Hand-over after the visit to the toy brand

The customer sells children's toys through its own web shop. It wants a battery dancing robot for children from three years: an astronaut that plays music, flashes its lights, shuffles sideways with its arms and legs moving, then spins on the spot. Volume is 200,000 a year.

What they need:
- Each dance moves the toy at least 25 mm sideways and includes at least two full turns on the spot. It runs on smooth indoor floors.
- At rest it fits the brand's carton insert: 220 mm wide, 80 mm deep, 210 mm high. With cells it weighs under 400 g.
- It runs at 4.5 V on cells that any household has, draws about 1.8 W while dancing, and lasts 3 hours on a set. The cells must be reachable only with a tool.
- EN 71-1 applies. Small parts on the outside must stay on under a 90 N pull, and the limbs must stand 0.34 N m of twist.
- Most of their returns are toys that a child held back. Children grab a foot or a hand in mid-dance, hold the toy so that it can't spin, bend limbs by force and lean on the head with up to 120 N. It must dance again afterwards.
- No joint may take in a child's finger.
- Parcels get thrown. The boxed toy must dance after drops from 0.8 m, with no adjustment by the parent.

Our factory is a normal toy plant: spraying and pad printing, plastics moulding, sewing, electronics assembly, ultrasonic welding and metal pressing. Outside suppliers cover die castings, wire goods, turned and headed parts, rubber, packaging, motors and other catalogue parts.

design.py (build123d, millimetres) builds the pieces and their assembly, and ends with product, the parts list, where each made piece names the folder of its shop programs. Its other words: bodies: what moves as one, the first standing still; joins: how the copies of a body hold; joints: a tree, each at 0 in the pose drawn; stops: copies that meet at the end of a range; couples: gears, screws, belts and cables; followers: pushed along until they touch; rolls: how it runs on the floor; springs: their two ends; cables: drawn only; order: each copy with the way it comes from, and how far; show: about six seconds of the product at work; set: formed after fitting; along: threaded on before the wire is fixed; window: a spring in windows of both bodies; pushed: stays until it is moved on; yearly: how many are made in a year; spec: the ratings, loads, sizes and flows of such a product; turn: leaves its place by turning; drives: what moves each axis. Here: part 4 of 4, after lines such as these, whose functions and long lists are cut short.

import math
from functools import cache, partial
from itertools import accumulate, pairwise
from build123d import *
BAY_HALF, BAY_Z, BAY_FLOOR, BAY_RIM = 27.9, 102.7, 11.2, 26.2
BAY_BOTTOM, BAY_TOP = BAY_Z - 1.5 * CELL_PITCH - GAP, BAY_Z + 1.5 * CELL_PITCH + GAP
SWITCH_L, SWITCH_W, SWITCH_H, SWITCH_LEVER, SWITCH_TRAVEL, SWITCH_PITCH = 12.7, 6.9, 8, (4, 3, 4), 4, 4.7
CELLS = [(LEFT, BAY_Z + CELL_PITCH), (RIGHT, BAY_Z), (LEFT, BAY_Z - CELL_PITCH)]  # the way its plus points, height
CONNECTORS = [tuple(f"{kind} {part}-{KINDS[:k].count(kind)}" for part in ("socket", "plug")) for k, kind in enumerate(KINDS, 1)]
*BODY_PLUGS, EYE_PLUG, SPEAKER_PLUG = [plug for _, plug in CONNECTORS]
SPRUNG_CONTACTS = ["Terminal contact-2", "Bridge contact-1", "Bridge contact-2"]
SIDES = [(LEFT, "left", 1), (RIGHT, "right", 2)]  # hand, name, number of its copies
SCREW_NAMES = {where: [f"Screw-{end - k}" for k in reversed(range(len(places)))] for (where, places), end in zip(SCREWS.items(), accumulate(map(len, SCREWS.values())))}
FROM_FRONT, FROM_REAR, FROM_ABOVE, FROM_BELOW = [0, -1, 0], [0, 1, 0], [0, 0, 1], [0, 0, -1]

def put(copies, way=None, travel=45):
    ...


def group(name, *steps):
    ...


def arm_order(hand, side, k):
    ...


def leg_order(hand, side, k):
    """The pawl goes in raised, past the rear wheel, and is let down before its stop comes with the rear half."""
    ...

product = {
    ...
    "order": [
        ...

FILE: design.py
        group("gearbox", put("Gearbox rear-1"), put(["Short gear pin-1", "Gear pin-1", "Gear pin-2", "Main pin-1"], FROM_FRONT),
              *(put(copy, FROM_FRONT) for copy in ("First gear-1", "Second gear-1", "@spindle", "Drive gear-1", "@clutch", "Cam wheel-1", "@rotor", "Gearbox front-1")),
              put(SCREW_NAMES["case"], FROM_FRONT), put(["Green lamp-3", "Green lamp-4"], FROM_REAR, 20)),
        *[step for side in SIDES for step in arm_order(*side) + leg_order(*side)],
        group("board", put("Board-1"), put([header for header, _ in CONNECTORS], FROM_FRONT, 10)),
        group("chest", put("Torso front-1"), put("Chest lens-1", FROM_REAR), put("Chest lamp-1", FROM_REAR)),
        group("face", put("Head front-1"), put("Visor-1", FROM_FRONT),
              *(put(copies, FROM_REAR) for copies in ("Eye mask-1", "Eye diffuser-1", "Lamp plate-1", ["Green lamp-1", "Green lamp-2"], SCREW_NAMES["mask"]))),

        group("back of the head", put("Head rear-1"), put("Speaker-1", FROM_FRONT), put("Speaker clamp-1", FROM_FRONT), put(SCREW_NAMES["clamp"], FROM_FRONT)),
        *(group(f"sprung contact {k}", put(plate), put(f"Cell spring-{k}", [hand, 0, 0], 10)) for k, (plate, (hand, _)) in enumerate(zip(SPRUNG_CONTACTS, CELLS), 1)),
        put("Torso rear-1"),
        *(put(contact, FROM_REAR, 25) for contact in ("Terminal contact-1", "@sprung contact 1", "@sprung contact 2", "@sprung contact 3")),
        put(["Switch body-1", "Switch lever-1"], FROM_FRONT),
        # the limbs lie on their closed stops and the cam on its timing pin, so that the slider and then its follower find their places
        *(put(copies, FROM_FRONT, 60) for copies in (
            "Switch strap-1", SCREW_NAMES["strap"], "@gearbox", SCREW_NAMES["mount"], ["Hip pin-1", "Hip pin-2"], "@left leg", "@right leg", "@left arm", "@right arm", "Cam-1", "@slider",
            "Follower-1", "@board", SCREW_NAMES["board"], ["Left flank window-1", "Right flank window-1"], "@chest")),
        put(SCREW_NAMES["torso"], FROM_REAR),
        put(BODY_PLUGS, FROM_FRONT, 15),
        put("@back of the head", FROM_REAR),
        put([SPEAKER_PLUG, EYE_PLUG], FROM_FRONT, 15),
        put(["Crown-1", "Ear cap-1", "Ear cap-2"], FROM_FRONT),
        put("@face", FROM_FRONT),
        put(SCREW_NAMES["head"], FROM_REAR, 55),
        put(["Cell-1", "Cell-2", "Cell-3"], FROM_REAR, 25),
        put("Screw keeper-1", FROM_REAR, 10),
        put("Battery door-1", [0, 1, -0.5], 20) | {"turn": {"at": [0, BAY_RIM, BAY_TOP], "axis": [1, 0, 0], "angle": 15}},
        put(SCREW_NAMES["door"], FROM_REAR, 15),
    ],
    "show": [
        {"move": {"switch": SWITCH_TRAVEL}, "seconds": 0.3},
        {"light": True, "seconds": 0.3},
        {"move": {"cam": 140, "roll": 46}, "seconds": 2.8, "steady": True},
        {"move": {"cam": 175}, "seconds": 0.7, "steady": True},
        {"move": {"cam": 291}, "seconds": 2.3, "steady": True},
        {"move": {"cam": 360}, "seconds": 1.4, "steady": True},
    ],
    "spec": {
        "size": [190, None, 185], "grams": 315, "volts": 4.5, "watts": 1.8, "run_hours": 3,
        "work": [{"drive": "cam", "by": "motor", "out": "left leg", "travel": 35, "newtons": 55, "rated": 220}],  # a hip lifts half the toy off its dome
        "loads": [{"on": "Ear cap-1", "newtons": 90, "way": [1, 0, 0]}, {"on": "Ankle cap-1", "newtons": 90, "way": FROM_FRONT},  # EN 71-1, tension test: small parts stay on
                  *({"joint": f"left {limb}", "newton_metres": 0.34} for limb in ("arm", "leg"))],  # EN 71-1, torque test
    },
}
